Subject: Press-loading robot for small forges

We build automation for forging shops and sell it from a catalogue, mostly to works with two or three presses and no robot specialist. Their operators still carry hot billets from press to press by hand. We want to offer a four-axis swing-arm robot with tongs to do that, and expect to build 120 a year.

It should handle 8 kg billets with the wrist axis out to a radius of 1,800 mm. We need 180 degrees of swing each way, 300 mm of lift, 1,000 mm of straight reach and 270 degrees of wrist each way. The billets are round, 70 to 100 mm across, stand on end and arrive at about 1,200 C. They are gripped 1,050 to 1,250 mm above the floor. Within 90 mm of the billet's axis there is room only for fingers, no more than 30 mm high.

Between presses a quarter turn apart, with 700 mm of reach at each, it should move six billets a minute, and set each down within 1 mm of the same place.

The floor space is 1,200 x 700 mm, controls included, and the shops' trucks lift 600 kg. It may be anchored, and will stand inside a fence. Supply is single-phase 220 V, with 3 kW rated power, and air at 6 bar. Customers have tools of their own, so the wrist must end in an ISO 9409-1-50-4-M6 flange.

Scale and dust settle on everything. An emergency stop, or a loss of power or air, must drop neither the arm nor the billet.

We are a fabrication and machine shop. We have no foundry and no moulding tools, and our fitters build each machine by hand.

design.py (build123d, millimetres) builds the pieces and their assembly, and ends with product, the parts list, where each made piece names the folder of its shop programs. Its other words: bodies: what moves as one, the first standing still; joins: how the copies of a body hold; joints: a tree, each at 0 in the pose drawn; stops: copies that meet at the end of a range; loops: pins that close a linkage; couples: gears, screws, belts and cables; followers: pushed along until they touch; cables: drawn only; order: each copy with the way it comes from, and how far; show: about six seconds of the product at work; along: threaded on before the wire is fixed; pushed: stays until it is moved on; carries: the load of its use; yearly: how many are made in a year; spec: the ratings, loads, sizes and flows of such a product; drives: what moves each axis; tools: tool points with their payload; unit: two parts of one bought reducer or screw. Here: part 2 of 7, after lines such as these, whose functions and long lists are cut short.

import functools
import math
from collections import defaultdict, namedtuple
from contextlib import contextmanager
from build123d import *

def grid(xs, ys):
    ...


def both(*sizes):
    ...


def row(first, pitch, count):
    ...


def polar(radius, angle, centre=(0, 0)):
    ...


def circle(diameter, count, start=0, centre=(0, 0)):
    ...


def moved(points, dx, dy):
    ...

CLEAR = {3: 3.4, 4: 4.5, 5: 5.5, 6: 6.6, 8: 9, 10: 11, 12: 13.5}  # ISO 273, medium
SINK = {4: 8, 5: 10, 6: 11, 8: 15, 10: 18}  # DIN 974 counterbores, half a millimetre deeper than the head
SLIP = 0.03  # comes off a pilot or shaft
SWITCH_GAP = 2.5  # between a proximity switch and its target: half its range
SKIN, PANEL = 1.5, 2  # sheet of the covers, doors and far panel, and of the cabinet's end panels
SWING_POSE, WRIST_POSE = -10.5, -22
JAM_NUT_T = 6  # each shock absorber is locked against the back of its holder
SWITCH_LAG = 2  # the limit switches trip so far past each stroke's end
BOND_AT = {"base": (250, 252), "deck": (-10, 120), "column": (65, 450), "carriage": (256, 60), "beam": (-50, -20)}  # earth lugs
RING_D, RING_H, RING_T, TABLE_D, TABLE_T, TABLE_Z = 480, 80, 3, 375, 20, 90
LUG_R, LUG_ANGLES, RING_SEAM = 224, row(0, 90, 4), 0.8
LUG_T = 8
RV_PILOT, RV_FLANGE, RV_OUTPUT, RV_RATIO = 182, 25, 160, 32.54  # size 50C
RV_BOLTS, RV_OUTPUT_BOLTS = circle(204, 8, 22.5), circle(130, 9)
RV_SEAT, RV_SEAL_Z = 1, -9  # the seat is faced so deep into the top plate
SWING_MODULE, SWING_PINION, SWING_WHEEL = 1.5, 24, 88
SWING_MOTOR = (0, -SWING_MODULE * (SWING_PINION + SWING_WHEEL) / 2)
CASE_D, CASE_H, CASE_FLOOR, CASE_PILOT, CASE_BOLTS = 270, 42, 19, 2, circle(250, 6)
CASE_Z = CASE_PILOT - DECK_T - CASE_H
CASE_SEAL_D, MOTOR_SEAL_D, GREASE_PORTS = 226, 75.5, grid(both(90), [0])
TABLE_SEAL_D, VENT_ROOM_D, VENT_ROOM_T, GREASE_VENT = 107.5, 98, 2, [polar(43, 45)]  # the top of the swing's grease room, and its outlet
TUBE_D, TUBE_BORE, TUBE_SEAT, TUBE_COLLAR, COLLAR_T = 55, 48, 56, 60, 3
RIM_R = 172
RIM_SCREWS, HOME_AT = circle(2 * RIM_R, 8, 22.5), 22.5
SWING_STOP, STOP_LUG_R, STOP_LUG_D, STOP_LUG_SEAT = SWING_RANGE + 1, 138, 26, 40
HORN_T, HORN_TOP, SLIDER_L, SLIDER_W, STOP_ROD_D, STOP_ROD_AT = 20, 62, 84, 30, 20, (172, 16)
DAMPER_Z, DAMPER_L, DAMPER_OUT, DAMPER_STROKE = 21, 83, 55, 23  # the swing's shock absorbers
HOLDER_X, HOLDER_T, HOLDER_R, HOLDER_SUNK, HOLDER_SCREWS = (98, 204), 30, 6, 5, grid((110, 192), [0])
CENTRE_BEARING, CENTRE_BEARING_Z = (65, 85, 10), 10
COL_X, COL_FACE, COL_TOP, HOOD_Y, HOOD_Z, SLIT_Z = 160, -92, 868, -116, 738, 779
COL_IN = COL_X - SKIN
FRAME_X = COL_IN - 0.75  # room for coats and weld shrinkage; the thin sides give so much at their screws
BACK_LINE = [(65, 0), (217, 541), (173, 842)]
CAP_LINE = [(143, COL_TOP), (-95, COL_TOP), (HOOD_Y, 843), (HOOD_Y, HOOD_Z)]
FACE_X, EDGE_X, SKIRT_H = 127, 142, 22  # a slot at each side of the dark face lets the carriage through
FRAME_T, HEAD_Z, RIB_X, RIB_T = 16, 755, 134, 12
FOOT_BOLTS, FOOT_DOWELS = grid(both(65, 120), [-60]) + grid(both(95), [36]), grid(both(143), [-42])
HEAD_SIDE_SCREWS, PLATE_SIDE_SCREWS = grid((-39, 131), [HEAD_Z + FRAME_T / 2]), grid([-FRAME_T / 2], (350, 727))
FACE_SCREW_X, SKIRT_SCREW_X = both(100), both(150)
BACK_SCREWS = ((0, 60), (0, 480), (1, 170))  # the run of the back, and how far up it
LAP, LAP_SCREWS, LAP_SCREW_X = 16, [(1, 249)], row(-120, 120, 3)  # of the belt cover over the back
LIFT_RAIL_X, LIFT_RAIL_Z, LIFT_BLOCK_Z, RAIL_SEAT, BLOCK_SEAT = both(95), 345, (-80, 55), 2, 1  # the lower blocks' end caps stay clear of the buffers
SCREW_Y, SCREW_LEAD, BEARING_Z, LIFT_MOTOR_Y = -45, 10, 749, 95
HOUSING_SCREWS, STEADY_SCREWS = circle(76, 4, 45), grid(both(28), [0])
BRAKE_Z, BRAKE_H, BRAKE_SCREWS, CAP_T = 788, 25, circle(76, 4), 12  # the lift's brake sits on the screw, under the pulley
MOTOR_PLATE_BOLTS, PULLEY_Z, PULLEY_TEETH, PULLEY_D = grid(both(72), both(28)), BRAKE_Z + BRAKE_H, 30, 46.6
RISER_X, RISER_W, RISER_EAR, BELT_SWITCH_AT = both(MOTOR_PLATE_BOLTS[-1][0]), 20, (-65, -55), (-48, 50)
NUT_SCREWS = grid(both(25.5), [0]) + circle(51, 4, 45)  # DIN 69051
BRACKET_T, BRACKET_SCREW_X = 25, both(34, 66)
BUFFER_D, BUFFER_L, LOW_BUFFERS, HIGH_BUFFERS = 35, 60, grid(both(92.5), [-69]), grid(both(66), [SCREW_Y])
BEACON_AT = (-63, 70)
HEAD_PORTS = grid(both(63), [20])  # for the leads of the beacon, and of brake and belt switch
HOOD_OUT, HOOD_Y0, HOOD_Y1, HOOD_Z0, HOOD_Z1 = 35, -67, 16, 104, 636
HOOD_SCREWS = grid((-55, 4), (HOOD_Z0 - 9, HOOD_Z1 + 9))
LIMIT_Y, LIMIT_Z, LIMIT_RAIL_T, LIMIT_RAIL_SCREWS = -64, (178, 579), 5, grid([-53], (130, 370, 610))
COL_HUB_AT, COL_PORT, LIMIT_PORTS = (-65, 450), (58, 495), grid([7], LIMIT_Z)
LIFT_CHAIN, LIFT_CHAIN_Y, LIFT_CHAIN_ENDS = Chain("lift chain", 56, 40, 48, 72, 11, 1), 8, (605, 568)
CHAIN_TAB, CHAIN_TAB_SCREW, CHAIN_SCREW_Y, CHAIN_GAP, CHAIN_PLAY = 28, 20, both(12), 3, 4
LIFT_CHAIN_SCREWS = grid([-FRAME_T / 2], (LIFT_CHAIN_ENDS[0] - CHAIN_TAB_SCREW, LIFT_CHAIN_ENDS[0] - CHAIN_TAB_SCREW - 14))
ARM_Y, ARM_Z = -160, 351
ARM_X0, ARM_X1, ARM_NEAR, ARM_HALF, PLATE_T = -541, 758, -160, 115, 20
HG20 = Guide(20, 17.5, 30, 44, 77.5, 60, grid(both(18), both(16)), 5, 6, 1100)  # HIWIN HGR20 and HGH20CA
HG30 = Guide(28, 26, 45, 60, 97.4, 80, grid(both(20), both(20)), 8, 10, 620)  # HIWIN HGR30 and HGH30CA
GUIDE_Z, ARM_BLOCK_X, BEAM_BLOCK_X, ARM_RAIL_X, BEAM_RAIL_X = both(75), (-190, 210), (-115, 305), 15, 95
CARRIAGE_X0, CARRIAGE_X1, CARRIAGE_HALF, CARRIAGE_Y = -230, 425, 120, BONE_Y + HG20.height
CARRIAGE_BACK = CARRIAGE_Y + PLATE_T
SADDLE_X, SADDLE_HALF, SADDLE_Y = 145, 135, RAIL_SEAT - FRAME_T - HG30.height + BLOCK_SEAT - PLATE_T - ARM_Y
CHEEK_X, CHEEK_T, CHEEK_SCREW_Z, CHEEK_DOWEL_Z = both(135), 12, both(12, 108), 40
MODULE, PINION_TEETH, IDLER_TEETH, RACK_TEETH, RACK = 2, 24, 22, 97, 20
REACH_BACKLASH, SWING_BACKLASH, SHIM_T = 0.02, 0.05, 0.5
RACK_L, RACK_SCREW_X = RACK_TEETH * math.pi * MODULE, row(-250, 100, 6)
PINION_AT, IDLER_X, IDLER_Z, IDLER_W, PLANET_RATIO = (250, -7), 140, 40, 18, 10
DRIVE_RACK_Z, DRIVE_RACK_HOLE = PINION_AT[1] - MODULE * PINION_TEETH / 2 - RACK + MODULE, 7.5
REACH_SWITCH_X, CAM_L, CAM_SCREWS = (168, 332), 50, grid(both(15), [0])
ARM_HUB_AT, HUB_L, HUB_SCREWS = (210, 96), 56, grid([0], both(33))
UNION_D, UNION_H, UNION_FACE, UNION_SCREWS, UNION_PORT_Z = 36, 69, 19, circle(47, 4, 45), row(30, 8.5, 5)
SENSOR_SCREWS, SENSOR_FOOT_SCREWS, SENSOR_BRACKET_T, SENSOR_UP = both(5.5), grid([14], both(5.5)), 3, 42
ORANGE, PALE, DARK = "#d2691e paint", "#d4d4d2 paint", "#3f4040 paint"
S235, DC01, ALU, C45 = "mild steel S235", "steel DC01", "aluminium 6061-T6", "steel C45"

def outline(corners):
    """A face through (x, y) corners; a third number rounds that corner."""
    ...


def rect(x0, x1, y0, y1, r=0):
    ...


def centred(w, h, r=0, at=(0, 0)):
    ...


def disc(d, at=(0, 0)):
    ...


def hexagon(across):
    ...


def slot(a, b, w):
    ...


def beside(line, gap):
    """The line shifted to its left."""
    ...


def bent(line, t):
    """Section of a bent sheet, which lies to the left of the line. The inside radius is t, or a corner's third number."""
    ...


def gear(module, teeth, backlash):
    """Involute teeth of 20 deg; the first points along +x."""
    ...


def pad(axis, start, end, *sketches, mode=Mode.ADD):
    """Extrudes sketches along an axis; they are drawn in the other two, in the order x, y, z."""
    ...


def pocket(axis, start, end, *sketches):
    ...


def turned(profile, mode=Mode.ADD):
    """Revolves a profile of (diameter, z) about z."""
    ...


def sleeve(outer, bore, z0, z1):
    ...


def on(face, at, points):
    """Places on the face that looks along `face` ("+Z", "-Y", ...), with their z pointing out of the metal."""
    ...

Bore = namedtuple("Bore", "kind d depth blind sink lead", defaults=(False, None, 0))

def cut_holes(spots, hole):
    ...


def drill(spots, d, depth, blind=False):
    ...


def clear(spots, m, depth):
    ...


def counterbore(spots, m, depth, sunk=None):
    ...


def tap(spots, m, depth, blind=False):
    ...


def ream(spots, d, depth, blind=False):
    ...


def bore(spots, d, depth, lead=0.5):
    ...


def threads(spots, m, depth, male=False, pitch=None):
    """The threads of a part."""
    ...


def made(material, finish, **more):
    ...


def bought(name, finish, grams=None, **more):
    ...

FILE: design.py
# ================================================================ servo motors, with 17-bit multi-turn absolute encoders
Motor = namedtuple("Motor", "size length spigot circle screw flange shaft out bore")
SWING_SERVO = Motor(80, 190, 70, 90, 6, 10, 19, 35, 0)
LIFT_SERVO, REACH_SERVO = SWING_SERVO._replace(length=155), SWING_SERVO._replace(length=175)
WRIST_SERVO = Motor(60, 100, 50, 70, 5, 7, 20, 30, 15)
KEY_L, KEY_Z, WRIST_FLATS = 20, 21, 18
UNION_SEAT = on("-Z", -WRIST_SERVO.length, UNION_SCREWS)


def motor_screws(motor, centre=(0, 0)):
    return circle(motor.circle, 4, 45, centre)


def motor_plugs(motor):
    """Where the encoder, power and brake plugs face, on the motor's +x side."""
    return [(motor.size / 2 + 12, 0, z - motor.length) for z in (12, 36, 60)]


def motor_case(motor, plugs=3):
    half, cut, rear = motor.size / 2, motor.size * 0.32, 24 - motor.length
    with BuildPart() as part:
        pad("Z", -motor.flange, 0, centred(motor.size, motor.size, 4))
        pad("Z", 0, 3, disc(motor.spigot - SLIP))
        pad("Z", -motor.length, -motor.flange, outline([(a * x, a * y) for a in (1, -1) for x, y in ((half, cut - half), (half, half - cut), (half - cut, half), (cut - half, half))]))
        pad("X", half, half + 12, *(disc(16, plug[1:]) for plug in motor_plugs(motor)[:plugs]))
        low = -motor.length if motor.bore else rear - 12
        turned([(0, 3), (motor.shaft + 0.1, 3), (motor.shaft + 0.1, -16), (half + 1, -16), (half + 1, rear + 8), (motor.shaft + 0.1, rear + 8), (motor.shaft + 0.1, low), (0, low)], Mode.SUBTRACT)
        clear(on("+Z", 0, motor_screws(motor)), motor.screw, motor.flange)
        if motor.bore:
            tap(UNION_SEAT, 3, 8)
    return part.part


def keyway(shaft, width, z):
    """DIN 6885, on the shaft's +x side."""
    pocket("X", shaft / 2 - width / 2 - 0.5, shaft / 2, slot((0, z - (KEY_L - width) / 2), (0, z + (KEY_L - width) / 2), width))


def motor_rotor(motor):
    """A solid shaft has a keyway, a hollow one two flats."""
    shaft, rear, drum = motor.shaft - SLIP, 24 - motor.length, motor.size / 2
    with BuildPart() as part:
        turned([(motor.bore, motor.out), (shaft - 1, motor.out), (shaft, motor.out - 0.5), (shaft, -16.1), (drum, -16.1), (drum, rear + 8.1), (shaft, rear + 8.1), (shaft, rear - 11), (motor.bore, rear - 11)])
        if motor.bore:
            pocket("Z", 6, motor.out, *(centred(4, shaft, at=(x, 0)) for x in both((WRIST_FLATS - SLIP) / 2 + 2)))
        else:
            keyway(motor.shaft, 6, KEY_Z)
    return part.part


SWING_MOTOR_NAME = "AC servo motor 220 V 1 kW, 3.18 N m, 3000 rpm, 80 frame, 24 V spring brake of 3.2 N m, shaft oil seal, absolute encoder"
LIFT_MOTOR_NAME = "AC servo motor 220 V 1 kW, 3.18 N m, 3000 rpm, 80 frame, absolute encoder"
REACH_MOTOR_NAME = "AC servo motor 220 V 750 W, 2.39 N m, 3000 rpm, 80 frame, 24 V spring brake of 3.2 N m, absolute encoder"
WRIST_MOTOR_NAME = "hollow-shaft AC servo motor 220 V 200 W, 0.64 N m, 3000 rpm rated, 6000 at most, 60 frame, 24 V spring brake of 1.3 N m, absolute encoder"


@bought(SWING_MOTOR_NAME, "black paint", 3100)
def make_swing_motor():
    return motor_case(SWING_SERVO)


@bought(SWING_MOTOR_NAME, "steel", 900)
def make_swing_rotor():
    return motor_rotor(SWING_SERVO)


@bought(LIFT_MOTOR_NAME, "black paint", 2400)
def make_lift_motor():
    return motor_case(LIFT_SERVO, 2)


@bought(LIFT_MOTOR_NAME, "steel", 900)
def make_lift_rotor():
    return motor_rotor(LIFT_SERVO)


@bought(REACH_MOTOR_NAME, "black paint", 2700)
def make_reach_motor():
    return motor_case(REACH_SERVO)


@bought(REACH_MOTOR_NAME, "steel", 800)
def make_reach_rotor():
    return motor_rotor(REACH_SERVO)


@bought(WRIST_MOTOR_NAME, "black paint", 780, threads=threads(UNION_SEAT, 3, 8))
def make_wrist_motor():
    return motor_case(WRIST_SERVO, 2)  # the brake has two poles of the power plug


@bought(WRIST_MOTOR_NAME, "steel", 220)
def make_wrist_rotor():
    return motor_rotor(WRIST_SERVO)


def key(width):
    with BuildPart() as part:
        pad("X", -width / 2 - 0.5, width / 2 - 0.5, slot((0, (width - KEY_L) / 2), (0, (KEY_L - width) / 2), width))
    return part.part


@bought("parallel key DIN 6885 A 6x6x20", "steel", 5)
def make_key():
    return key(6)


@bought("parallel key DIN 6885 A 5x5x20", "steel", 4)
def make_small_key():
    return key(5)


def key_seat(shaft, width):
    return shaft / 2 + width / 2 - 0.2


Pinion = namedtuple("Pinion", "module teeth bore hub hub_l length screw backlash")
SWING_GEAR = Pinion(SWING_MODULE, SWING_PINION, SWING_SERVO.shaft, 31, 13, 28, 5, SWING_BACKLASH)
REACH_GEAR = Pinion(MODULE, PINION_TEETH, 20, 40, 24, 44, 6, REACH_BACKLASH)


def pinion_blank(p):
    tip = p.module * (p.teeth + 2)
    return [(p.bore, 0.5), (p.bore + 1, 0), (p.hub - 1, 0), (p.hub, 0.5), (p.hub, p.hub_l), (tip, p.hub_l), (tip, p.length), (p.bore + 1, p.length), (p.bore, p.length - 0.5)]


def pinion(p):
    with BuildPart() as part:
        turned(pinion_blank(p))
        pad("Z", 0, p.length, gear(p.module, p.teeth, p.backlash), mode=Mode.INTERSECT)
        pocket("Z", 0, p.length, rect(0, key_seat(p.bore, 6), -3, 3))
        tap(on("-X", -p.hub / 2, [(0, p.hub_l / 2)]), p.screw, p.hub / 2 - 4)
    return part.part


# ================================================================ swing
SWING_SENSOR = Rot(0, 0, SWING_POSE + HOME_AT) * Pos(RIM_R + 9, 0)
RV_TOP = TABLE_Z - TABLE_T + 2
WHEEL_Z = (CASE_Z + 21, CASE_Z + 36)
CENTRE_SEAT, CENTRE_BEARING_TOP = CENTRE_BEARING[1] + 0.02, CENTRE_BEARING_Z + CENTRE_BEARING[2]
RV = "hollow cycloidal reducer RV-50C, 32.54:1, 490 N m, tilt 1760 N m, with centre gear"


@bought(RV, "blackened steel", 6300)
def make_swing_reducer():
    with BuildPart() as part:
        turned([(148, -18), (RV_PILOT - 2, -18), (RV_PILOT - SLIP, -17), (RV_PILOT - SLIP, -RV_SEAT), (222, -RV_SEAT), (222, RV_FLANGE), (RV_PILOT, RV_FLANGE), (RV_PILOT, RV_TOP - 10),
                (RV_OUTPUT + 0.1, RV_TOP - 10), (RV_OUTPUT + 0.1, 40), (168, 40), (168, -6), (148, -6)])
        turned([(d, RV_SEAL_Z + z) for d, z in ((RV_PILOT - 3.1, -1.4), (RV_PILOT, -1.4), (RV_PILOT, 1.4), (RV_PILOT - 3.1, 1.4))], Mode.SUBTRACT)
        clear(on("+Z", RV_FLANGE, RV_BOLTS), 10, RV_FLANGE + RV_SEAT)
    return part.part


@bought(RV, "steel", 7200, threads=threads(on("+Z", RV_TOP, RV_OUTPUT_BOLTS), 10, 20))
def make_swing_reducer_output():
    with BuildPart() as part:
        turned([(76.1, -16), (147.9, -16), (147.9, -5.9), (167.9, -5.9), (167.9, 39.9), (RV_OUTPUT - SLIP, 39.9), (RV_OUTPUT - SLIP, RV_TOP - 0.5), (RV_OUTPUT - 1, RV_TOP),
                (59, RV_TOP), (59, 10), (84, 10), (84, 0), (76.1, 0)])
        tap(on("+Z", RV_TOP, RV_OUTPUT_BOLTS), 10, 20)
    return part.part


@bought(RV, "steel", 1100)
def make_centre_gear():
    with BuildPart() as part:
        pad("Z", *WHEEL_Z, gear(SWING_MODULE, SWING_WHEEL, SWING_BACKLASH))
        turned([(59, WHEEL_Z[1]), (76, WHEEL_Z[1]), (76, 0.1), (83.9, 0.1), (83.9, 9.9), (59, 9.9)])
        pocket("Z", *WHEEL_Z, disc(59))
        journal, end, shoulder = CENTRE_BEARING[0], CASE_Z + CENTRE_BEARING_Z, CASE_Z + CENTRE_BEARING_TOP
        turned([(59, end), (journal - 1, end), (journal, end + 0.5), (journal, shoulder), (70, shoulder), (70, WHEEL_Z[0]), (59, WHEEL_Z[0])])
    return part.part


@made(C45, "steel")
def make_swing_pinion():
    return pinion(SWING_GEAR)


GEAR_CASE = [(68, 8), (72, 8), (72, 0.8), (73.6, 0), (CASE_D - 4, 0), (CASE_D - 3, 0.5), (CASE_D - 3, CASE_FLOOR), (CASE_D - SLIP, CASE_FLOOR),
             (CASE_D - SLIP, CASE_H - 0.5), (CASE_D - 1, CASE_H), (216, CASE_H), (214, CASE_H - 1),
             (214, CASE_FLOOR), (CENTRE_SEAT + 1, CASE_FLOOR), (CENTRE_SEAT, CASE_FLOOR - 0.5), (CENTRE_SEAT, CENTRE_BEARING_Z), (79, CENTRE_BEARING_Z), (79, 9.2), (68, 9.2)]


@made(ALU, "aluminium")
def make_gear_case():  # holds the reducer's grease, and carries the motor and the centre gear's second bearing
    with BuildPart() as part:
        turned(GEAR_CASE)
        cut_holes(on("+Z", CASE_H, [(0, 0)]), Bore("groove", CASE_SEAL_D, 2.3, sink=(4, 0)))
        cut_holes(on("-Z", 0, [SWING_MOTOR]), Bore("groove", MOTOR_SEAL_D, 1.9, sink=(3.4, 0)))
        tap(on("-Z", 0, GREASE_PORTS), 8, CASE_FLOOR)
        bore(on("-Z", 0, [SWING_MOTOR]), SWING_SERVO.spigot, 3.5)
        bore(on("-Z", 3.5, [SWING_MOTOR]), 42, CASE_FLOOR - 3.5, lead=0)
        tap(on("-Z", 0, motor_screws(SWING_SERVO, SWING_MOTOR)), 6, 12, blind=True)
        clear(on("-Z", 0, CASE_BOLTS), 8, CASE_H)
    return part.part


@bought("thin-section ball bearing 6813, 65 x 85 x 10", "steel", 55)
def make_centre_bearing_inner():
    return bearing_ring(*CENTRE_BEARING, True, 3)


@bought("thin-section ball bearing 6813, 65 x 85 x 10", "steel", 70)
def make_centre_bearing_outer():
    return bearing_ring(*CENTRE_BEARING, False, 3)


@bought("ORING 223x3", "black rubber", material="rubber NBR")
def make_case_seal():
    with BuildPart() as part:
        Torus(CASE_SEAL_D / 2, 1.5)
    return part.part


@bought("ORING 178x2", "black rubber", material="rubber NBR")
def make_reducer_seal():
    with BuildPart() as part:
        Torus(RV_PILOT / 2 - 1, 1)
    return part.part


@bought("ORING 73x2.5", "black rubber", material="rubber NBR")
def make_motor_seal():
    with BuildPart() as part:
        Torus(MOTOR_SEAL_D / 2, 1.25)
    return part.part


@bought("ORING 105x2.5", "black rubber", material="rubber NBR")
def make_turntable_seal():  # on the reducer's output, round the grease outlet
    with BuildPart() as part:
        Torus(TABLE_SEAL_D / 2, 1.25)
    return part.part


@bought("breather plug M8, with a collar and a hexagon socket", "brass", 5, threads=threads(on("+Z", 0, [(0, 0)]), 8, 8, male=True))
def make_breather_plug():  # lets the swing's grease swell, so that no pressure stands on the shaft seals
    with BuildPart() as part:
        turned([(1.5, -8), (7, -8), (8, -7.5), (8, 0), (11, 0), (11, 3), (9, 4), (1.5, 4)])
        pocket("Z", 1, 4, hexagon(4))
    return part.part


@bought("radial lip seal 55 x 72 x 8", "black rubber", 22, material="rubber NBR")
def make_lip_seal():
    with BuildPart() as part:
        turned([(TUBE_D + 1, 0), (72, 0), (72, 8), (69, 8), (69, 2), (59, 2), (58, 6), (TUBE_D - 0.4, 5.5)])
    return part.part


TUBE_L = TABLE_Z - CASE_Z + 4
CABLE_TUBE = [(TUBE_BORE, -1), (TUBE_BORE + 2, 0), (TUBE_COLLAR - 1, 0), (TUBE_COLLAR, -0.5), (TUBE_COLLAR, -COLLAR_T), (TUBE_SEAT + 0.06, -COLLAR_T), (TUBE_SEAT + 0.06, 3 - TABLE_T),
              (TUBE_D, 1 - TABLE_T), (TUBE_D, 2.5 - TUBE_L), (TUBE_D - 2, -TUBE_L), (TUBE_BORE + 2, -TUBE_L), (TUBE_BORE, 1 - TUBE_L)]


@made(C45, "steel")
def make_cable_tube():  # hangs by its collar, under the column's foot
    with BuildPart() as part:
        turned(CABLE_TUBE)
    return part.part


@made(S235, "zinc steel")
def make_turntable():
    with BuildPart() as part:
        pad("Z", -TABLE_T, 0, disc(TABLE_D))
        bore(on("-Z", -TABLE_T, [(0, 0)]), RV_OUTPUT, 2)
        bore(on("-Z", 2 - TABLE_T, [(0, 0)]), VENT_ROOM_D, VENT_ROOM_T, lead=0)
        bore(on("-Z", 2 + VENT_ROOM_T - TABLE_T, [(0, 0)]), TUBE_SEAT, TABLE_T - 2 - VENT_ROOM_T)
        cut_holes(on("-Z", 2 - TABLE_T, [(0, 0)]), Bore("groove", TABLE_SEAL_D, 1.9, sink=(3.4, 0)))
        tap(on("+Z", 0, GREASE_VENT), 8, TABLE_T - 2 - VENT_ROOM_T)  # air and old grease leave here, above the reducer
        bore(on("-Z", -TABLE_T, [(STOP_LUG_R, 0)]), STOP_LUG_SEAT, TABLE_T)
        bore(on("+Z", 0, [(0, 0)]), TUBE_COLLAR + 0.4, COLLAR_T, lead=0)
        counterbore(on("+Z", 0, RV_OUTPUT_BOLTS), 10, TABLE_T - 2)
        counterbore(on("+Z", 0, RIM_SCREWS), 6, TABLE_T)
        tap(on("+Z", 0, FOOT_BOLTS), 12, TABLE_T)
        ream(on("+Z", 0, FOOT_DOWELS), 10, 14, blind=True)
    return part.part


@made(S235, "blackened steel")
def make_labyrinth_ring():
    with BuildPart() as part:
        sleeve(410, 2 * RIM_R - 20, -6, 0)
        tap(on("+Z", 0, RIM_SCREWS[1:]), 6, 6)
        clear(on("+Z", 0, RIM_SCREWS[:1]), 6, 6)  # the swing dog is this screw's nut
    return part.part


@made(S235, "blackened steel")
def make_swing_dog():  # trips the home switch
    length = TABLE_Z - TABLE_T - 6 - SENSOR_UP - SWITCH_GAP
    with BuildPart() as part:
        pad("Z", -length, 0, hexagon(17))
        tap(on("+Z", 0, [(0, 0)]), 6, length)
    return part.part


# The end stop of the swing: the turntable's lug shifts a slider against a shock absorber, one way or the other, and so has more than a whole turn.
# A limit switch sees the slider's cam until the absorber is pressed in, and then stops the drives. An overrun at full speed, reach and load brings 380 J:
# 21 kN over the stroke, 190 MPa in the lug and in the slider's web, and 300 MPa at the mouth of the lug's seat.
END_STOP = Rot(0, 0, SWING_POSE + 180)
SLIDER_TRAVEL = round(polar(STOP_LUG_R, SWING_STOP - 180)[1] + (STOP_LUG_D + HORN_T) / 2, 1)
HOLDER_Y, SLIDER_CAM_X = SLIDER_TRAVEL + HORN_T / 2 + DAMPER_OUT + HOLDER_T / 2, STOP_ROD_AT[0] + SLIDER_W / 2 + 5
SWING_LIMIT, SWING_LIMIT_PORT = END_STOP * Pos(SLIDER_CAM_X + SWITCH_GAP + 18, 0), (SLIDER_CAM_X + SWITCH_GAP + 9, -30)
LUG_L = TABLE_Z - TABLE_T - SENSOR_UP - SWITCH_GAP
STOP_LUG = [(0, 0.5 - TABLE_T), (STOP_LUG_SEAT - 1, 0.5 - TABLE_T), (STOP_LUG_SEAT + 0.06, 2 - TABLE_T), (STOP_LUG_SEAT + 0.06, 0), (STOP_LUG_SEAT + 4, 0), (STOP_LUG_SEAT + 4, 3),
            (STOP_LUG_D + 6, 3), (STOP_LUG_D, 6), (STOP_LUG_D, LUG_L - 1), (STOP_LUG_D - 2, LUG_L), (0, LUG_L)]
ROD_SCREW = on("+Z", 2 * DAMPER_Z, [(STOP_ROD_AT[0], 0)])


@made("alloy steel 42CrMo4", "blackened steel")
def make_stop_lug():  # passes over the absorbers
    with BuildPart() as part:
        turned(STOP_LUG)
    return part.part


@made("alloy steel 42CrMo4", "blackened steel")
def make_stop_slider():  # runs on its rod, and its sole on the top plate keeps it upright
    (x0, x1), (hub0, hub1) = (STOP_LUG_R + x for x in both(STOP_LUG_D / 2)), (STOP_ROD_AT[0] + x for x in both(SLIDER_W / 2))
    cam = round(SLIDER_TRAVEL + SWITCH_LAG)
    half = [(SLIDER_CAM_X, cam, 1), (hub1, cam + 3, 9), (hub1, SLIDER_L / 2, 2), (hub0, SLIDER_L / 2, 2), (hub0, HORN_T / 2, 9), (x0, HORN_T / 2, 2)]
    with BuildPart() as part:
        pad("Z", 0.1, HORN_TOP, outline(half + [(x, -y, r) for x, y, r in half[::-1]]))
        pocket("Z", SENSOR_UP, HORN_TOP, rect(x1, SLIDER_CAM_X, -SLIDER_L / 2, SLIDER_L / 2))
        ream(on("+Y", SLIDER_L / 2, [STOP_ROD_AT]), STOP_ROD_D, SLIDER_L)
    return part.part


@bought("ground chromed rod 20 e7, 240 long, ends chamfered", "chrome", 590)
def make_stop_rod():
    d, half = STOP_ROD_D - 0.05, round(HOLDER_Y + HOLDER_T / 2)
    with BuildPart() as part:
        turned([(0, -half), (d - 2, -half), (d, 1 - half), (d, half - 1), (d - 2, half), (0, half)])
    return part.part


def holder_plan(room=0):
    return rect(HOLDER_X[0] - room, HOLDER_X[1] + room, -HOLDER_T / 2 - room, HOLDER_T / 2 + room, HOLDER_R + room)


@made(C45, "blackened steel")
def make_stop_holder():  # holds an absorber and one end of the rod; its face ends the slider's stroke
    with BuildPart() as part:
        pad("Z", -HOLDER_SUNK, 2 * DAMPER_Z, holder_plan())
        counterbore(on("+Z", 2 * DAMPER_Z, HOLDER_SCREWS), 10, 2 * DAMPER_Z + HOLDER_SUNK)
        tap(on("+Y", HOLDER_T / 2, [(STOP_LUG_R, DAMPER_Z)]), 33, HOLDER_T)
        ream(on("+Y", HOLDER_T / 2, [STOP_ROD_AT]), STOP_ROD_D, HOLDER_T)
        tap(ROD_SCREW, 6, 2 * DAMPER_Z - STOP_ROD_AT[1] - STOP_ROD_D / 2 + 1)
    return part.part


DAMPER = "emergency-stop shock absorber M33 x 1.5, stroke 23, 500 J"


@bought(DAMPER, "blackened steel", 400, threads=threads(on("+Z", 0, [(0, 0)]), 33, DAMPER_L - 10, male=True))
def make_swing_absorber():
    with BuildPart() as part:
        turned([(0, 10 - DAMPER_L), (33, 10 - DAMPER_L), (33, -1), (31, 0), (10.1, 0), (10.1, -10), (20, -10), (20, -16.2 - DAMPER_STROKE), (0, -16.2 - DAMPER_STROKE)])
        pad("Z", -DAMPER_L, 10 - DAMPER_L, hexagon(24))
    return part.part

@bought(DAMPER, "chrome", 80)
def make_swing_plunger():
    with BuildPart() as part:
        turned([(0, -16), (19.9, -16), (19.9, -10), (10, -10), (10, DAMPER_OUT - 12), (25, DAMPER_OUT - 12), (25, DAMPER_OUT - 1), (23, DAMPER_OUT), (0, DAMPER_OUT)])
    return part.part


@bought("slotted locking ring M33 x 1.5 for a shock absorber, 40 across", "blackened steel", 17, threads=threads(on("+Z", JAM_NUT_T, [(0, 0)]), 33, JAM_NUT_T))
def make_swing_absorber_nut():
    with BuildPart() as part:
        sleeve(40, 33, 0, JAM_NUT_T)
        pocket("Z", 0, JAM_NUT_T, *(centred(4, 4, at=at) for at in circle(41, 4)))
    return part.part


@made(S235, ORANGE)
def make_ring_wall():
    with BuildPart() as part:
        sleeve(RING_D, RING_D - 2 * RING_T, 0, RING_H - RING_T)
        pocket("Z", 0, RING_H, rect(-RING_SEAM / 2, RING_SEAM / 2, -RING_D, 0))
    return part.part


@made(S235, ORANGE)
def make_ring_lid():
    with BuildPart() as part:
        sleeve(RING_D, TABLE_D + 6, -RING_T, 0)
        drill(on("+Z", 0, [polar(LUG_R, angle) for angle in LUG_ANGLES]), 12, RING_T)  # the lugs' screws and their driver pass here
    return part.part


@made(S235, ORANGE)
def make_ring_lug():
    with BuildPart() as part:
        pad("Z", 0, LUG_T, centred(26, 24, 3, (4, 0)))
        pad("Z", 0, LUG_T, disc(RING_D - 2 * RING_T, (-LUG_R, 0)), mode=Mode.INTERSECT)
        clear(on("+Z", LUG_T, [(0, 0)]), 6, LUG_T)
    return part.part


def proximity_switch():
    with BuildPart() as part:
        pad("Z", -36, 0, centred(18, 18, 1.5))
        cut_holes(on("-X", -9, grid(SENSOR_SCREWS, [-26])), Bore("drill", 3.2, 18, sink=(6, 6)))
    return part.part


@bought("inductive proximity switch 18 x 18, end sensing, 5 mm, PNP, 24 V 10 mA", "green plastic", 40)
def make_proximity_switch():
    return proximity_switch()


@bought("inductive proximity switch 18 x 18, side sensing, 5 mm on all metals, PNP, 24 V 10 mA", "green plastic", 40)
def make_side_switch():  # senses beside its tip, on the side of the screws' heads
    return proximity_switch()


@made(DC01, "black paint")
def make_switch_bracket():
    with BuildPart() as part:
        pad("Y", -10, 10, bent([(0, 24), (0, 0), (21, 0)], SENSOR_BRACKET_T))
        tap(on("-X", 0, grid(SENSOR_SCREWS, [SENSOR_UP - 26])), 3, SENSOR_BRACKET_T)
        clear(on("+Z", SENSOR_BRACKET_T, SENSOR_FOOT_SCREWS), 3, SENSOR_BRACKET_T)
    return part.part


# ================================================================ column frame, welded
FRAME_FRONT = COL_FACE + SKIN
BACK_INSIDE = beside(BACK_LINE, SKIN)


def y_at(a, b, z):
    return a[0] + (b[0] - a[0]) * (z - a[1]) / (b[1] - a[1])


def back_screws(line, xs, rows=BACK_SCREWS):
    """Places square to the column's sloping back."""
    spots = []
    for run, up in rows:
        along = (Vector(0, *BACK_LINE[run + 1]) - Vector(0, *BACK_LINE[run])).normalized()
        out = Vector(0, along.Z, -along.Y)
        spots += [Plane(Vector(x, *BACK_LINE[run]) + along * up - out * SKIN * (line is BACK_INSIDE), (1, 0, 0), out).location for x in xs]
    return spots


def rail_holes(guide):
    count = int((guide.span - 40) / guide.pitch) + 1
    return row(-guide.pitch * (count - 1) / 2, guide.pitch, count)


HOLD_DOWNS = grid(both(64), (100, 390, 690))  # for milling the welded frame


@made(S235, DARK)
def make_column_foot():
    with BuildPart() as part:
        pad("Z", 0, FRAME_T, rect(-FRAME_X, FRAME_X, FRAME_FRONT, 56, 2))
        bore(on("+Z", FRAME_T, [(0, 0)]), TUBE_BORE, FRAME_T, lead=2)  # easy on the cables
        tap(on("+Z", FRAME_T, LOW_BUFFERS), 8, FRAME_T)
        clear(on("+Z", FRAME_T, FOOT_BOLTS), 12, FRAME_T)
        ream(on("+Z", FRAME_T, FOOT_DOWELS), 10.03, FRAME_T)
        drill(on("+Z", FRAME_T, GREASE_VENT), 12, FRAME_T)  # the grease outlet's plug is reached here, with the column's back off
        tap(on("+Z", FRAME_T, moved(STEADY_SCREWS, 0, SCREW_Y)), 6, FRAME_T)
        tap(on("-Y", FRAME_FRONT, grid(FACE_SCREW_X + SKIRT_SCREW_X, [FRAME_T / 2 + 2])), 4, 9, blind=True)
    return part.part


@made(S235, DARK)
def make_column_plate():
    with BuildPart() as part:
        pad("Y", -FRAME_T, 0, rect(-FRAME_X, FRAME_X, FRAME_T, HEAD_Z))
        pocket("Y", -FRAME_T, 0, rect(-25, 25, 0, 95, 12), centred(50, 30, 8, (0, HEAD_Z)), rect(-50, 50, 130, 370, 25), rect(-50, 50, 410, 650, 25))
        for x, room in zip(LIFT_RAIL_X, (1, 0)):  # the second rail lies against its seat's shoulder, and the first is set from it
            pocket("Y", -FRAME_T, RAIL_SEAT - FRAME_T, rect(x - HG30.width / 2 - 1, x + HG30.width / 2 + room, LIFT_RAIL_Z - HG30.span / 2 - 9, LIFT_RAIL_Z + HG30.span / 2 + 9, 8.5))
        tap(on("-Y", RAIL_SEAT - FRAME_T, grid(LIFT_RAIL_X, [LIFT_RAIL_Z + z for z in rail_holes(HG30)])), 8, FRAME_T - RAIL_SEAT)
        drill(on("-Y", -FRAME_T, HOLD_DOWNS), 9, FRAME_T)
        tap(on("-Y", -FRAME_T, moved(HUB_SCREWS, *COL_HUB_AT) + [BOND_AT["column"]]), 4, FRAME_T)
        tap(on("-X", -FRAME_X, PLATE_SIDE_SCREWS) + on("+X", FRAME_X, PLATE_SIDE_SCREWS + LIFT_CHAIN_SCREWS), 4, 10, blind=True)
    return part.part


@made(S235, DARK)
def make_column_rib():
    low, bulge, high = BACK_INSIDE
    with BuildPart() as part:
        pad("X", -RIB_T / 2, RIB_T / 2, outline([(0, FRAME_T), (y_at(low, bulge, FRAME_T), FRAME_T), (*bulge, 3), (y_at(bulge, high, HEAD_Z), HEAD_Z), (0, HEAD_Z)]))
        pocket("X", -RIB_T / 2, RIB_T / 2, outline([(28, 130, 12), (68, 130, 12), (184, 543, 20), (158, 715, 20), (28, 715, 20)]))
        tap(back_screws(BACK_INSIDE, [0]), 4, 9, blind=True)
    return part.part


@made(S235, DARK)
def make_column_head():
    with BuildPart() as part:
        pad("Z", 0, FRAME_T, rect(-FRAME_X, FRAME_X, FRAME_FRONT, 165, 3))
        pocket("Z", 0, FRAME_T, centred(116, 100, 8, (0, LIFT_MOTOR_Y)))
        pocket("Z", 0, FRAME_T, *(centred(8, 14, 2, (-COL_IN, y)) for y, _ in HOOD_SCREWS[::2]))  # the shell's clinch nuts pass here
        bore(on("+Z", FRAME_T, [(0, SCREW_Y)]), 64, FRAME_T)
        tap(on("+Z", FRAME_T, moved(HOUSING_SCREWS, 0, SCREW_Y)), 6, FRAME_T)
        tap(on("+Z", FRAME_T, moved(MOTOR_PLATE_BOLTS, 0, LIFT_MOTOR_Y) + HIGH_BUFFERS), 8, FRAME_T)
        drill(on("+Z", FRAME_T, HEAD_PORTS), 12, FRAME_T)
        tap(on("-X", -FRAME_X, moved(HEAD_SIDE_SCREWS, 0, -HEAD_Z)) + on("+X", FRAME_X, moved(HEAD_SIDE_SCREWS, 0, -HEAD_Z)), 4, 10, blind=True)
        tap(on("-Y", FRAME_FRONT, grid(FACE_SCREW_X, [FRAME_T / 2])), 4, 9, blind=True)
    return part.part


# ---------------------------------------------------------------- lift drive
def rail_section(guide, play=0):
    w, h = guide.width / 2 + play, guide.rail + play
    half = [(w, 0), (w, 0.3 * h), (w - 2.5, 0.42 * h), (w - 2.5, 0.58 * h), (w, 0.72 * h), (w, h - 1.5), (w - 1.5, h)]
    return outline(half + [(-y, z) for y, z in half[::-1]])


def rail_grip(guide):
    return {5: 9, 8: 14}[guide.screw]


def rail(guide):
    with BuildPart() as part:
        pad("X", -guide.span / 2, guide.span / 2, rail_section(guide))
        cut_holes(on("+Z", guide.rail, grid(rail_holes(guide), [0])), Bore("drill", CLEAR[guide.screw], guide.rail, sink=(SINK[guide.screw] - 1, guide.rail - rail_grip(guide))))
    return part.part


def guide_block(guide, elbow):
    steel = guide.length * 0.33
    with BuildPart() as part:
        pad("X", -steel, steel, rect(-guide.block / 2, guide.block / 2, guide.height * 0.15, guide.height))
        pad("X", -guide.length / 2, guide.length / 2, rect(0.5 - guide.block / 2, guide.block / 2 - 0.5, guide.height * 0.15, guide.height - 1, 1))
        pocket("X", -guide.length / 2, guide.length / 2, rail_section(guide, 0.05))
        if elbow:  # a grease gun reaches it through the column plate's window
            x, y, z = guide.length / 2 - 8, guide.block / 2 + 25, guide.height - 9
            pad("Y", guide.block / 2 - 1, y + 4, centred(8, 8, 1, (x, z)))
            pad("Z", z - 13, z, disc(6.5, (x, y)))
        else:
            pad("X", guide.length / 2, guide.length / 2 + 10, disc(6.5, (0, guide.height - 6)))
        tap(on("+Z", guide.height, guide.holes), guide.screw, guide.thread)
    return part.part


@bought("linear guide rail HGR30, 620 long", "steel", 2770)
def make_lift_rail():
    return rail(HG30)


@bought("linear guide block HGH30CA, with scrapers and an elbow grease nipple", "steel", 880, threads=threads(on("+Z", HG30.height, HG30.holes), 8, HG30.thread))
def make_lift_block():
    return guide_block(HG30, True)


BALL_SCREW = "ball screw 25 x 10, ends machined to order, with flanged nut"
SCREW_TOP, SCREW_KEY_Z, BRAKE_KEY_Z = PULLEY_Z + 41, PULLEY_Z + 16, BRAKE_Z + 13


@bought(BALL_SCREW, "steel", 2790, threads=threads(on("+Z", BRAKE_Z, [(0, 0)]), 20, 11.5, male=True, pitch=1))
def make_ball_screw():
    with BuildPart() as part:
        turned([(0, 20), (16, 20), (17, 20.5), (17, 32), (22, 32), (25, 35), (25, BEARING_Z), (20, BEARING_Z), (20, BRAKE_Z), (17 - SLIP, BRAKE_Z), (17 - SLIP, SCREW_TOP - 0.5), (16, SCREW_TOP), (0, SCREW_TOP)])
        keyway(17, 5, SCREW_KEY_Z)
        keyway(17, 5, BRAKE_KEY_Z)
    return part.part


@bought(BALL_SCREW, "steel", 520)
def make_ball_nut():
    with BuildPart() as part:
        turned([(25.1, -58), (39, -58), (40 - SLIP, -57), (40 - SLIP, 0), (62, 0), (62, 12), (25.1, 12)])
        pad("Z", -58, 12, centred(62, 48), mode=Mode.INTERSECT)
        clear(on("+Z", 12, NUT_SCREWS), 6, 12)
    return part.part


HOUSING_Z = HEAD_Z + FRAME_T
SEAT = BEARING_Z - HOUSING_Z
BEARING_HOUSING = [(40, SEAT - 5), (62, SEAT - 5), (64 - SLIP, SEAT - 4), (64 - SLIP, 0), (88, 0), (88, 5.9), (48, 5.9), (47, 5.4), (47, SEAT), (40, SEAT)]
BEARING_CAP = [(38, 0), (91, 0), (92, 0.5), (92, CAP_T - 0.5), (91, CAP_T), (49, CAP_T), (48, CAP_T - 0.5), (48, CAP_T - 2.5), (38, CAP_T - 2.5)]
BRAKE_SEAT = BEARING_Z + 28 + CAP_T


@made(C45, "blackened steel")
def make_bearing_housing():
    with BuildPart() as part:
        turned(BEARING_HOUSING)
        clear(on("+Z", 5.9, HOUSING_SCREWS), 6, 5.9)
    return part.part


@made(C45, "blackened steel")
def make_bearing_cap():  # carries and centres the brake
    with BuildPart() as part:
        turned(BEARING_CAP)
        counterbore(on("+Z", CAP_T, HOUSING_SCREWS), 6, CAP_T)
        tap(on("+Z", CAP_T, BRAKE_SCREWS), 4, CAP_T)
    return part.part


LIFT_BRAKE = "flat spring-applied brake 5 N m, 24 V 18 W, 84 across, keyed hub of bore 17"


@bought(LIFT_BRAKE, "zinc steel", 620)
def make_lift_brake():  # holds the arm's 1.9 N m with the belt off
    with BuildPart() as part:
        turned([(36, -2), (47, -2), (48 - SLIP, -1.5), (48 - SLIP, 0), (84, 0), (84, 19), (36, 19), (36, 7), (66, 7), (66, 3), (36, 3)])
        clear(on("+Z", 19, BRAKE_SCREWS), 4, 19)
    return part.part


@bought(LIFT_BRAKE, "steel", 110)
def make_brake_disc():
    low = BRAKE_Z - BRAKE_SEAT
    with BuildPart() as part:
        turned([(17, low), (28, low), (28, 3.1), (65, 3.1), (65, 6.9), (28, 6.9), (28, low + BRAKE_H), (17, low + BRAKE_H)])
        pocket("Z", low, low + BRAKE_H, rect(0, key_seat(17, 5), -2.5, 2.5))
    return part.part


@made(S235, "blackened steel")
def make_steady_housing():  # the floating end: the outer ring slides in the bore, with 3 to spare below it
    with BuildPart() as part:
        pad("Z", 0, 16, centred(76, 46, 6))
        bore(on("+Z", 16, [(0, 0)]), 35.02, 13)
        bore(on("+Z", 3, [(0, 0)]), 30, 3, lead=0)
        counterbore(on("+Z", 16, STEADY_SCREWS), 6, 16)
    return part.part


def bearing_ring(bore_d, outer, width, inner, balls=0):
    split = bore_d + 0.32 * (outer - bore_d)
    with BuildPart() as part:
        sleeve(*((split, bore_d) if inner else (outer, split + 0.3)), 0, width)
        if balls:
            half = balls / 2 + SLIP * (not inner)
            turned([(d, width / 2 + z) for d, z in ((split, -half), (split + 2 * half, -half), (split + 2 * half, half), (split, half))], Mode.ADD if inner else Mode.SUBTRACT)
    return part.part


@bought("angular-contact bearing 7204 B, 20 x 47 x 14", "steel", 35)
def make_thrust_bearing_inner():
    return bearing_ring(20, 47, 14, True)


@bought("angular-contact bearing 7204 B, 20 x 47 x 14", "steel", 75)
def make_thrust_bearing_outer():
    return bearing_ring(20, 47, 14, False)


@bought("BEARING 6003", "steel")
def make_steady_bearing_inner():
    return bearing_ring(17, 35, 10, True, 3)


@bought("BEARING 6003", "steel")
def make_steady_bearing_outer():
    return bearing_ring(17, 35, 10, False, 3)


@bought("precision locknut M20 x 1", "blackened steel", 36, threads=threads(on("+Z", 10, [(0, 0)]), 20, 10, pitch=1))
def make_locknut():
    with BuildPart() as part:
        turned([(20, 0), (28, 0), (32, 2), (32, 10), (20, 10)])
        pocket("Z", 0, 10, *(centred(4, 4, at=at) for at in circle(32, 4)))
    return part.part


@made(S235, "blackened steel")
def make_motor_plate():  # two screws draw it back along its slots, and tension the belt
    with BuildPart() as part:
        pad("Z", 0, 10, rect(-86, 86, -50, 62, 8))
        pocket("Z", 0, 10, *(slot((x, y - 5), (x, y + 5), 10) for x, y in MOTOR_PLATE_BOLTS))
        bore(on("-Z", 0, [(0, 0)]), LIFT_SERVO.spigot, 10)
        tap(on("-Z", 0, motor_screws(LIFT_SERVO)), 6, 10)
        tap(on("-Y", -50, grid(RISER_X, [5])), 6, 13.5)
        tap([BELT_SWITCH * s for s in on("+Z", 0, SENSOR_FOOT_SCREWS)], 3, 10)
    return part.part


BELT_SWITCH = Pos(*BELT_SWITCH_AT, 10) * Rot(0, 0, 180)


@made(ALU, "aluminium")
def make_motor_riser():  # its ear takes a tension screw
    back, ear = RISER_EAR
    with BuildPart() as part:
        pad("X", -RISER_W / 2, RISER_W / 2, outline([(back, -BRAKE_H), (40, -BRAKE_H), (40, 0), (ear, 0), (ear, 12), (back, 12)]))
        clear(on("+Z", 0, [(0, y) for _, y in MOTOR_PLATE_BOLTS[:2]]), 8, BRAKE_H)
        clear(on("-Y", back, [(0, 5)]), 6, ear - back)
    return part.part


@bought("optical proximity switch 18 x 18, side sensing, 15 mm, background suppressed, PNP 100 mA, 24 V 15 mA", "green plastic", 40)
def make_belt_switch():  # sees the belt's back; without it the lift's brake closes
    with BuildPart() as part:
        add(proximity_switch())
        pocket("X", -9, -8.5, disc(8, (0, -16)))
    return part.part


PULLEY_HUB, PULLEY_SCREW = 13, on("-X", -17, [(0, 6)])


def pulley(shaft, width):
    with BuildPart() as part:
        pad("Z", PULLEY_HUB, PULLEY_HUB + 28, disc(PULLEY_D))
        pocket("Z", PULLEY_HUB, PULLEY_HUB + 28, *(disc(3.1, at) for at in circle(PULLEY_D - 1.2, PULLEY_TEETH)))
        pad("Z", 0, PULLEY_HUB, disc(34))
        for z in (PULLEY_HUB, PULLEY_HUB + 25):
            pad("Z", z, z + 3, disc(54))
        pocket("Z", 0, PULLEY_HUB + 28, disc(shaft), rect(0, key_seat(shaft, width), -width / 2, width / 2))
        tap(PULLEY_SCREW, 5, 12)
    return part.part


@bought("timing pulley HTD 5M, 30 teeth, bore 19", "aluminium", 125, threads=threads(PULLEY_SCREW, 5, 7.5))
def make_motor_pulley():
    return pulley(19, 6)


@bought("timing pulley HTD 5M, 30 teeth, bore 17", "aluminium", 130, threads=threads(PULLEY_SCREW, 5, 8.5))
def make_screw_pulley():
    return pulley(17, 5)


@bought("timing belt HTD 430-5M-20", "black rubber", 35, material="rubber CR")
def make_lift_belt():  # its teeth are left off
    with BuildPart() as part:
        pad("Z", 0, 20, slot((0, 0), (0, LIFT_MOTOR_Y - SCREW_Y), PULLEY_D + 3.6))
        pocket("Z", 0, 20, slot((0, 0), (0, LIFT_MOTOR_Y - SCREW_Y), PULLEY_D))
    return part.part


@bought("solid polyurethane buffer 35 x 60, 90 Shore A, stud M8, stroke 18, 55 J", "#c8a43c plastic", 85, threads=threads(on("+Z", 0, [(0, 0)]), 8, 12, male=True))
def make_buffer():  # stands on the frame's foot or head, in line with the blow
    with BuildPart() as part:
        turned([(0, -12), (8, -12), (8, 0), (BUFFER_D, 0), (BUFFER_D, BUFFER_L - 3), (BUFFER_D - 6, BUFFER_L), (0, BUFFER_L)])
    return part.part


# ---------------------------------------------------------------- column covers
def column_side(side):
    """A side sheet, with the orange edge of the column's face bent from it."""
    x, root, edge = side * COL_X, COL_FACE + 2 * SKIN, [(EDGE_X, COL_FACE), (COL_X, COL_FACE), (COL_X, COL_FACE + 10)]
    back = [(y_at(*BACK_LINE[:2], 0.5), 0.5), *((*p, 3) for p in BACK_LINE[1:] + CAP_LINE)]
    pad("X", x - side * SKIN, x, outline([*back, (COL_FACE, HOOD_Z), (COL_FACE, SLIT_Z), (root, SLIT_Z), (root, 0.5)]))
    pad("Z", 0.5, HOOD_Z - 2, bent([(side * a, b) for a, b in edge][::side], SKIN))
    clear(on("+X" if side > 0 else "-X", x, HEAD_SIDE_SCREWS + PLATE_SIDE_SCREWS), 4, SKIN)
    clear(on("-Y", COL_FACE, [(side * SKIRT_SCREW_X[1], FRAME_T / 2 + 2)]), 4, SKIN)


@made(DC01, ORANGE)
def make_front_side():
    with BuildPart() as part:
        column_side(-1)
        drill(on("-X", -COL_X, HOOD_SCREWS + LIMIT_RAIL_SCREWS), 4.2, SKIN)
        drill(on("-X", -COL_X, LIMIT_PORTS), 11, SKIN)
    return part.part


@made(DC01, ORANGE)
def make_rear_side():
    with BuildPart() as part:
        column_side(1)
        clear(on("+X", COL_X, LIFT_CHAIN_SCREWS), 4, SKIN)
        drill(on("+X", COL_X, [COL_PORT]), 54, SKIN)
    return part.part


@made(DC01, ORANGE)
def make_column_cap():
    with BuildPart() as part:
        pad("X", -COL_IN, COL_IN, bent([(CAP_LINE[0][0] - 1, COL_TOP), *CAP_LINE[1:], (COL_FACE - 3, HOOD_Z)], SKIN))  # the lip keeps fingers from the belt
        drill(on("+Z", COL_TOP, [BEACON_AT]), 12.5, SKIN)
    return part.part


@made(DC01, ORANGE)
def make_column_back():  # with it off, motor and beacon can be changed
    with BuildPart() as part:
        pad("X", 0.3 - COL_IN, COL_IN - 0.3, bent([(y_at(*BACK_LINE[:2], 1), 1), BACK_LINE[1], (y_at(*BACK_LINE[1:], SLIT_Z + LAP), SLIT_Z + LAP)], SKIN))
        clear(back_screws(BACK_LINE, both(RIB_X)), 4, SKIN)
        drill(back_screws(BACK_LINE, LAP_SCREW_X, LAP_SCREWS), 4.2, SKIN)
    return part.part


BELT_COVER_SCREWS = [spot * Pos(0, 0, SKIN) for spot in back_screws(BACK_LINE, LAP_SCREW_X, LAP_SCREWS)]


@made(DC01, ORANGE)
def make_belt_cover():  # lies on the sides' edges and laps over the back; with it off, the belt is checked and tensioned
    with BuildPart() as part:
        pad("X", -COL_X, COL_X, bent([(y_at(BACK_LINE[2], CAP_LINE[0], COL_TOP - 1), COL_TOP - 1), (*BACK_LINE[2], 3), (y_at(*BACK_LINE[1:], SLIT_Z), SLIT_Z)], SKIN))
        clear(BELT_COVER_SCREWS, 3, SKIN)
    return part.part


@made(DC01, DARK)
def make_face_cover():
    with BuildPart() as part:
        pad("Y", COL_FACE, FRAME_FRONT, rect(-FACE_X, FACE_X, 0.5, HOUSING_Z, 2))
        clear(on("-Y", COL_FACE, grid(FACE_SCREW_X, (FRAME_T / 2 + 2, HEAD_Z + FRAME_T / 2))), 4, SKIN)
    return part.part


@bought("stick-on strip brush 736 long, with PA6 bristles 25 long", "black plastic", 60)
def make_slot_brush():  # closes a slot beside the face cover; its bristles are drawn short of the cheek, which bends them aside
    with BuildPart() as part:
        pad("Z", -368, 368, rect(0, 10, 0, 6), rect(9, 17, 2, 4))
    return part.part


@made(DC01, ORANGE)
def make_face_skirt():
    with BuildPart() as part:
        pad("Y", -SKIN, 0, rect(1 - COL_X, COL_X - 1, 0.5, SKIRT_H, 1))
        clear(on("-Y", -SKIN, grid(FACE_SCREW_X + SKIRT_SCREW_X, [FRAME_T / 2 + 2])), 4, SKIN)
    return part.part


@made(DC01, ORANGE)
def make_switch_hood():
    bend = 2 * SKIN + 0.3
    with BuildPart() as part:
        pad("Y", HOOD_Y0, HOOD_Y1 - bend, bent([(0, HOOD_Z0 - 16), (0, HOOD_Z0 + SKIN), (SKIN - HOOD_OUT, HOOD_Z0 + SKIN), (SKIN - HOOD_OUT, HOOD_Z1 - SKIN), (0, HOOD_Z1 - SKIN), (0, HOOD_Z1 + 16)], SKIN))
        pad("Z", HOOD_Z0 + bend, HOOD_Z1 - bend, bent([(-1, HOOD_Y1), (-HOOD_OUT, HOOD_Y1), (-HOOD_OUT, HOOD_Y0)], SKIN))
        clear(on("-X", -SKIN, HOOD_SCREWS), 3, SKIN)
    return part.part


@made(ALU, "black paint")
def make_switch_rail():
    with BuildPart() as part:
        pad("X", -LIMIT_RAIL_T, 0, rect(-66, -26, HOOD_Z0 + 12, HOOD_Z1 - 12))
        clear(on("-X", -LIMIT_RAIL_T, LIMIT_RAIL_SCREWS), 3, LIMIT_RAIL_T)
        tap(on("-X", -LIMIT_RAIL_T, [(LIMIT_Y + 26, z + dz) for z in LIMIT_Z for dz in SENSOR_SCREWS]), 3, LIMIT_RAIL_T)
    return part.part


BEACON = "signal beacon 50 mm, red LED, 24 V 2 W, on a stem"


@bought(BEACON, "white plastic", 110, threads=threads(on("+Z", 0, [(0, 0)]), 12, 12, male=True))
def make_beacon_base():
    with BuildPart() as part:
        turned([(6, -12), (12, -12), (12, 0), (72, 0), (72, 7), (26, 9), (16, 18), (16, 51), (48, 51), (50, 53), (50, 82), (6, 82)])
    return part.part


@bought(BEACON, "#b01820 plastic", 50)
def make_beacon_lens():
    with BuildPart() as part:
        sleeve(50, 44, 82, 151)
    return part.part


@bought(BEACON, "white plastic", 20)
def make_beacon_cap():
    with BuildPart() as part:
        turned([(0, 151), (50, 151), (50, 172), (47, 174), (0, 174)])
    return part.part


@bought("sensor and actuator distributor, 10 ways, 24 V 4 A", "black plastic", 120)
def make_distributor():
    with BuildPart() as part:
        pad("Z", 0, 4, centred(26, HUB_L + 20, 4))
        pad("Z", 4, 20, centred(26, HUB_L, 2))
        clear(on("+Z", 4, HUB_SCREWS), 4, 4)
    return part.part


def grommet(bore_d, hole):
    with BuildPart() as part:
        turned([(bore_d, -SKIN - 2), (hole + 2, -SKIN - 2), (hole + 2, -SKIN), (hole, -SKIN), (hole, 0), (hole + 3, 0), (hole + 3, 2), (bore_d, 2)])
    return part.part


@bought("rubber grommet 48 x 54", "black rubber", 8, material="rubber EPDM")
def make_grommet():
    return grommet(48, 54)


@bought("rubber grommet 7 x 11", "black rubber", 1, material="rubber EPDM")
def make_small_grommet():
    return grommet(7, 11)


# ---------------------------------------------------------------- cable chains: the bend lies toward -x, and a link turns toward its +z
def chain_pins(chain, end):
    """The pins, from the fixed end at (0, radius) round the bend to the moving end at (end, -radius)."""
    r, arc = chain.radius, math.pi * chain.radius
    upper = (chain.links * chain.pitch - arc - end) / 2
    for _ in range(10):
        track = lambda s: (-s, r) if s < upper else polar(r, 90 + (s - upper) / arc * 180, (-upper, 0)) if s < upper + arc else (s - 2 * upper - arc, -r)
        pins, s = [track(0)], 0
        for _ in range(chain.links):
            for _ in range(8):
                s += chain.pitch - math.dist(pins[-1], track(s))
            pins.append(track(s))
        upper += (pins[-1][0] - end) / 2
    return pins


def chain_turn(chain):
    return 2 * math.degrees(math.asin(chain.pitch / 2 / chain.radius))


def chain_cheeks(chain, x, way, length, male):
    """A pair of side plates from a joint at x: the inner pair has the pins, the outer pair the eyes."""
    half, r, turn = chain.width / 2, chain.height / 2, chain_turn(chain) + CHAIN_PLAY
    far = x + way * length
    plate = rect(min(x, far), max(x, far), -r, r) + disc(2 * r, (x, 0))
    if length == chain.pitch:
        lean = lambda angle: far - way * (r * math.tan(math.radians(angle)) + 0.3)
        plate -= [disc(2 * r + 0.6, (far, 0)), outline([(far, 0), (lean(turn), r), (far, r)]), outline([(far, 0), (far, -r), (lean(CHAIN_PLAY), -r)])]
    for side in (-1, 1):
        if male:
            pad("Y", side * (half - 5), side * (half - 2.6), plate)
            pad("Y", side * (half - 2.6), side * (half - 0.6), disc(14, (x, 0)))
        else:
            pad("Y", side * (half - 2.4), side * half, plate - disc(14.2, (x, 0)))


def chain_link(chain):
    half, r, middle = chain.width / 2, chain.height / 2, chain.pitch / 2
    with BuildPart() as part:
        pad("Y", 5 - half, half - 5, *(centred(0.4 * chain.pitch, 3, at=(middle, z)) for z in both(r - 1.5)))
        chain_cheeks(chain, 0, 1, chain.pitch, False)
        chain_cheeks(chain, chain.pitch, -1, chain.pitch, True)
        for side in (-1, 1):
            pad("Y", side * (half - 2.6), side * (half - 2.4), centred(chain.pitch - 2 * r - 2, r, at=(middle, -r / 2)))
    return part.part


def chain_end(chain, male, face, screws):
    """An end bracket about its joint, with a foot toward +z or -z."""
    half, r, length = chain.width / 2 - 2.6 * male, chain.height / 2, max(x for x, _ in screws) + CHAIN_TAB - CHAIN_TAB_SCREW
    with BuildPart() as part:
        chain_cheeks(chain, 0, 1, length, male)
        pad("Z", face * (r - 3), face * (r + CHAIN_GAP), rect(CHAIN_TAB_SCREW - 7, length, -half, half))
        clear(on("+Z" if face > 0 else "-Z", face * (r + CHAIN_GAP), screws), 4, 3 + CHAIN_GAP)
    return part.part


CHAIN_SCREWS = grid([CHAIN_TAB_SCREW], CHAIN_SCREW_Y)
LIFT_CHAIN_NAME, LIFT_CHAIN_OUT = "cable chain 34 x 46, R72, 11 links with end brackets", LIFT_CHAIN.radius + LIFT_CHAIN.height / 2 + CHAIN_GAP


@bought(LIFT_CHAIN_NAME, "black plastic", material="PA6-GF30")
def make_lift_chain_link():
    return chain_link(LIFT_CHAIN)


@bought(LIFT_CHAIN_NAME, "black plastic", material="PA6-GF30")
def make_lift_chain_anchor():
    return chain_end(LIFT_CHAIN, True, 1, [(LIFT_CHAIN_ENDS[0] - z, LIFT_CHAIN_Y - y) for y, z in LIFT_CHAIN_SCREWS])


@bought(LIFT_CHAIN_NAME, "black plastic", material="PA6-GF30")
def make_lift_chain_end():
    return chain_end(LIFT_CHAIN, False, -1, CHAIN_SCREWS)


# ================================================================ lift carriage
def block_holes(guide, centres, upright=False):
    return [(x + (b if upright else a), z + (a if upright else b)) for x, z in centres for a, b in guide.holes]


SADDLE_SCREWS = block_holes(HG30, grid(LIFT_RAIL_X, LIFT_BLOCK_Z), upright=True)
CARRIAGE_SCREWS, SLIDE_SCREWS = block_holes(HG20, grid(ARM_BLOCK_X, GUIDE_Z)), block_holes(HG20, grid(BEAM_BLOCK_X, GUIDE_Z))
RACK_SCREWS = grid([IDLER_X + x for x in RACK_SCREW_X], [IDLER_Z])
SADDLE_MIDDLE = SADDLE_Y + PLATE_T / 2 + ARM_Y - SCREW_Y
CHEEK_L, CHEEK_DOWELS = SADDLE_Y - CARRIAGE_BACK, grid(CHEEK_X, [CHEEK_DOWEL_Z])
SWITCH_HOLE_X = (REACH_SWITCH_X[0] + 12, REACH_SWITCH_X[1] - 12)  # each lead goes straight out through the plate
RACK_PORTS = grid([PINION_AT[0] + x for x in RACK_SCREW_X[2:4]], [DRIVE_RACK_Z + DRIVE_RACK_HOLE])  # each screw of the drive rack passes one of them


@made(S235, "blackened steel")
def make_saddle():
    with BuildPart() as part:
        pad("Y", 0, PLATE_T, centred(2 * SADDLE_X, 2 * SADDLE_HALF, 5))
        pocket("Y", 0, PLATE_T, centred(44, 80, 10, (0, SADDLE_HALF)), rect(-52, 52, -100, 60, 15))
        pocket("Y", PLATE_T - 5, PLATE_T, centred(28, 2 * SADDLE_HALF))  # the screw's lower bearing passes here
        pocket("Y", PLATE_T - BLOCK_SEAT, PLATE_T, *(centred(HG30.block + 2, 2 * SADDLE_HALF, at=(x, 0)) for x in LIFT_RAIL_X))  # milled in one set-up with the nut bracket's edge
        counterbore(on("-Y", 0, SADDLE_SCREWS), 8, PLATE_T, sunk=8)
        tap(on("-Y", 0, grid(CHEEK_X, CHEEK_SCREW_Z)), 6, PLATE_T)
        ream(on("-Y", 0, CHEEK_DOWELS), 6, 10, blind=True)
        tap(on("+Z", SADDLE_HALF, grid(BRACKET_SCREW_X, [PLATE_T / 2])), 8, 16, blind=True)
    return part.part


@made(S235, "blackened steel")
def make_nut_bracket():
    with BuildPart() as part:
        pad("Z", 0, BRACKET_T, rect(-78, 78, SADDLE_MIDDLE - PLATE_T / 2, 26, 4))
        bore(on("+Z", BRACKET_T, [(0, 0)]), 40, BRACKET_T)
        tap(on("+Z", BRACKET_T, NUT_SCREWS), 6, 15, blind=True)
        counterbore(on("+Z", BRACKET_T, grid(BRACKET_SCREW_X, [SADDLE_MIDDLE])), 8, BRACKET_T)
    return part.part


@made(S235, "blackened steel")
def make_carriage_cheek():
    with BuildPart() as part:
        pad("Y", 0, CHEEK_L, centred(CHEEK_T, 2 * CARRIAGE_HALF))
        clear(on("-Y", 0, grid([0], CHEEK_SCREW_Z)), 6, CHEEK_L)
        ream(on("-Y", 0, [(0, CHEEK_DOWEL_Z)]), 6.03, CHEEK_L)
    return part.part
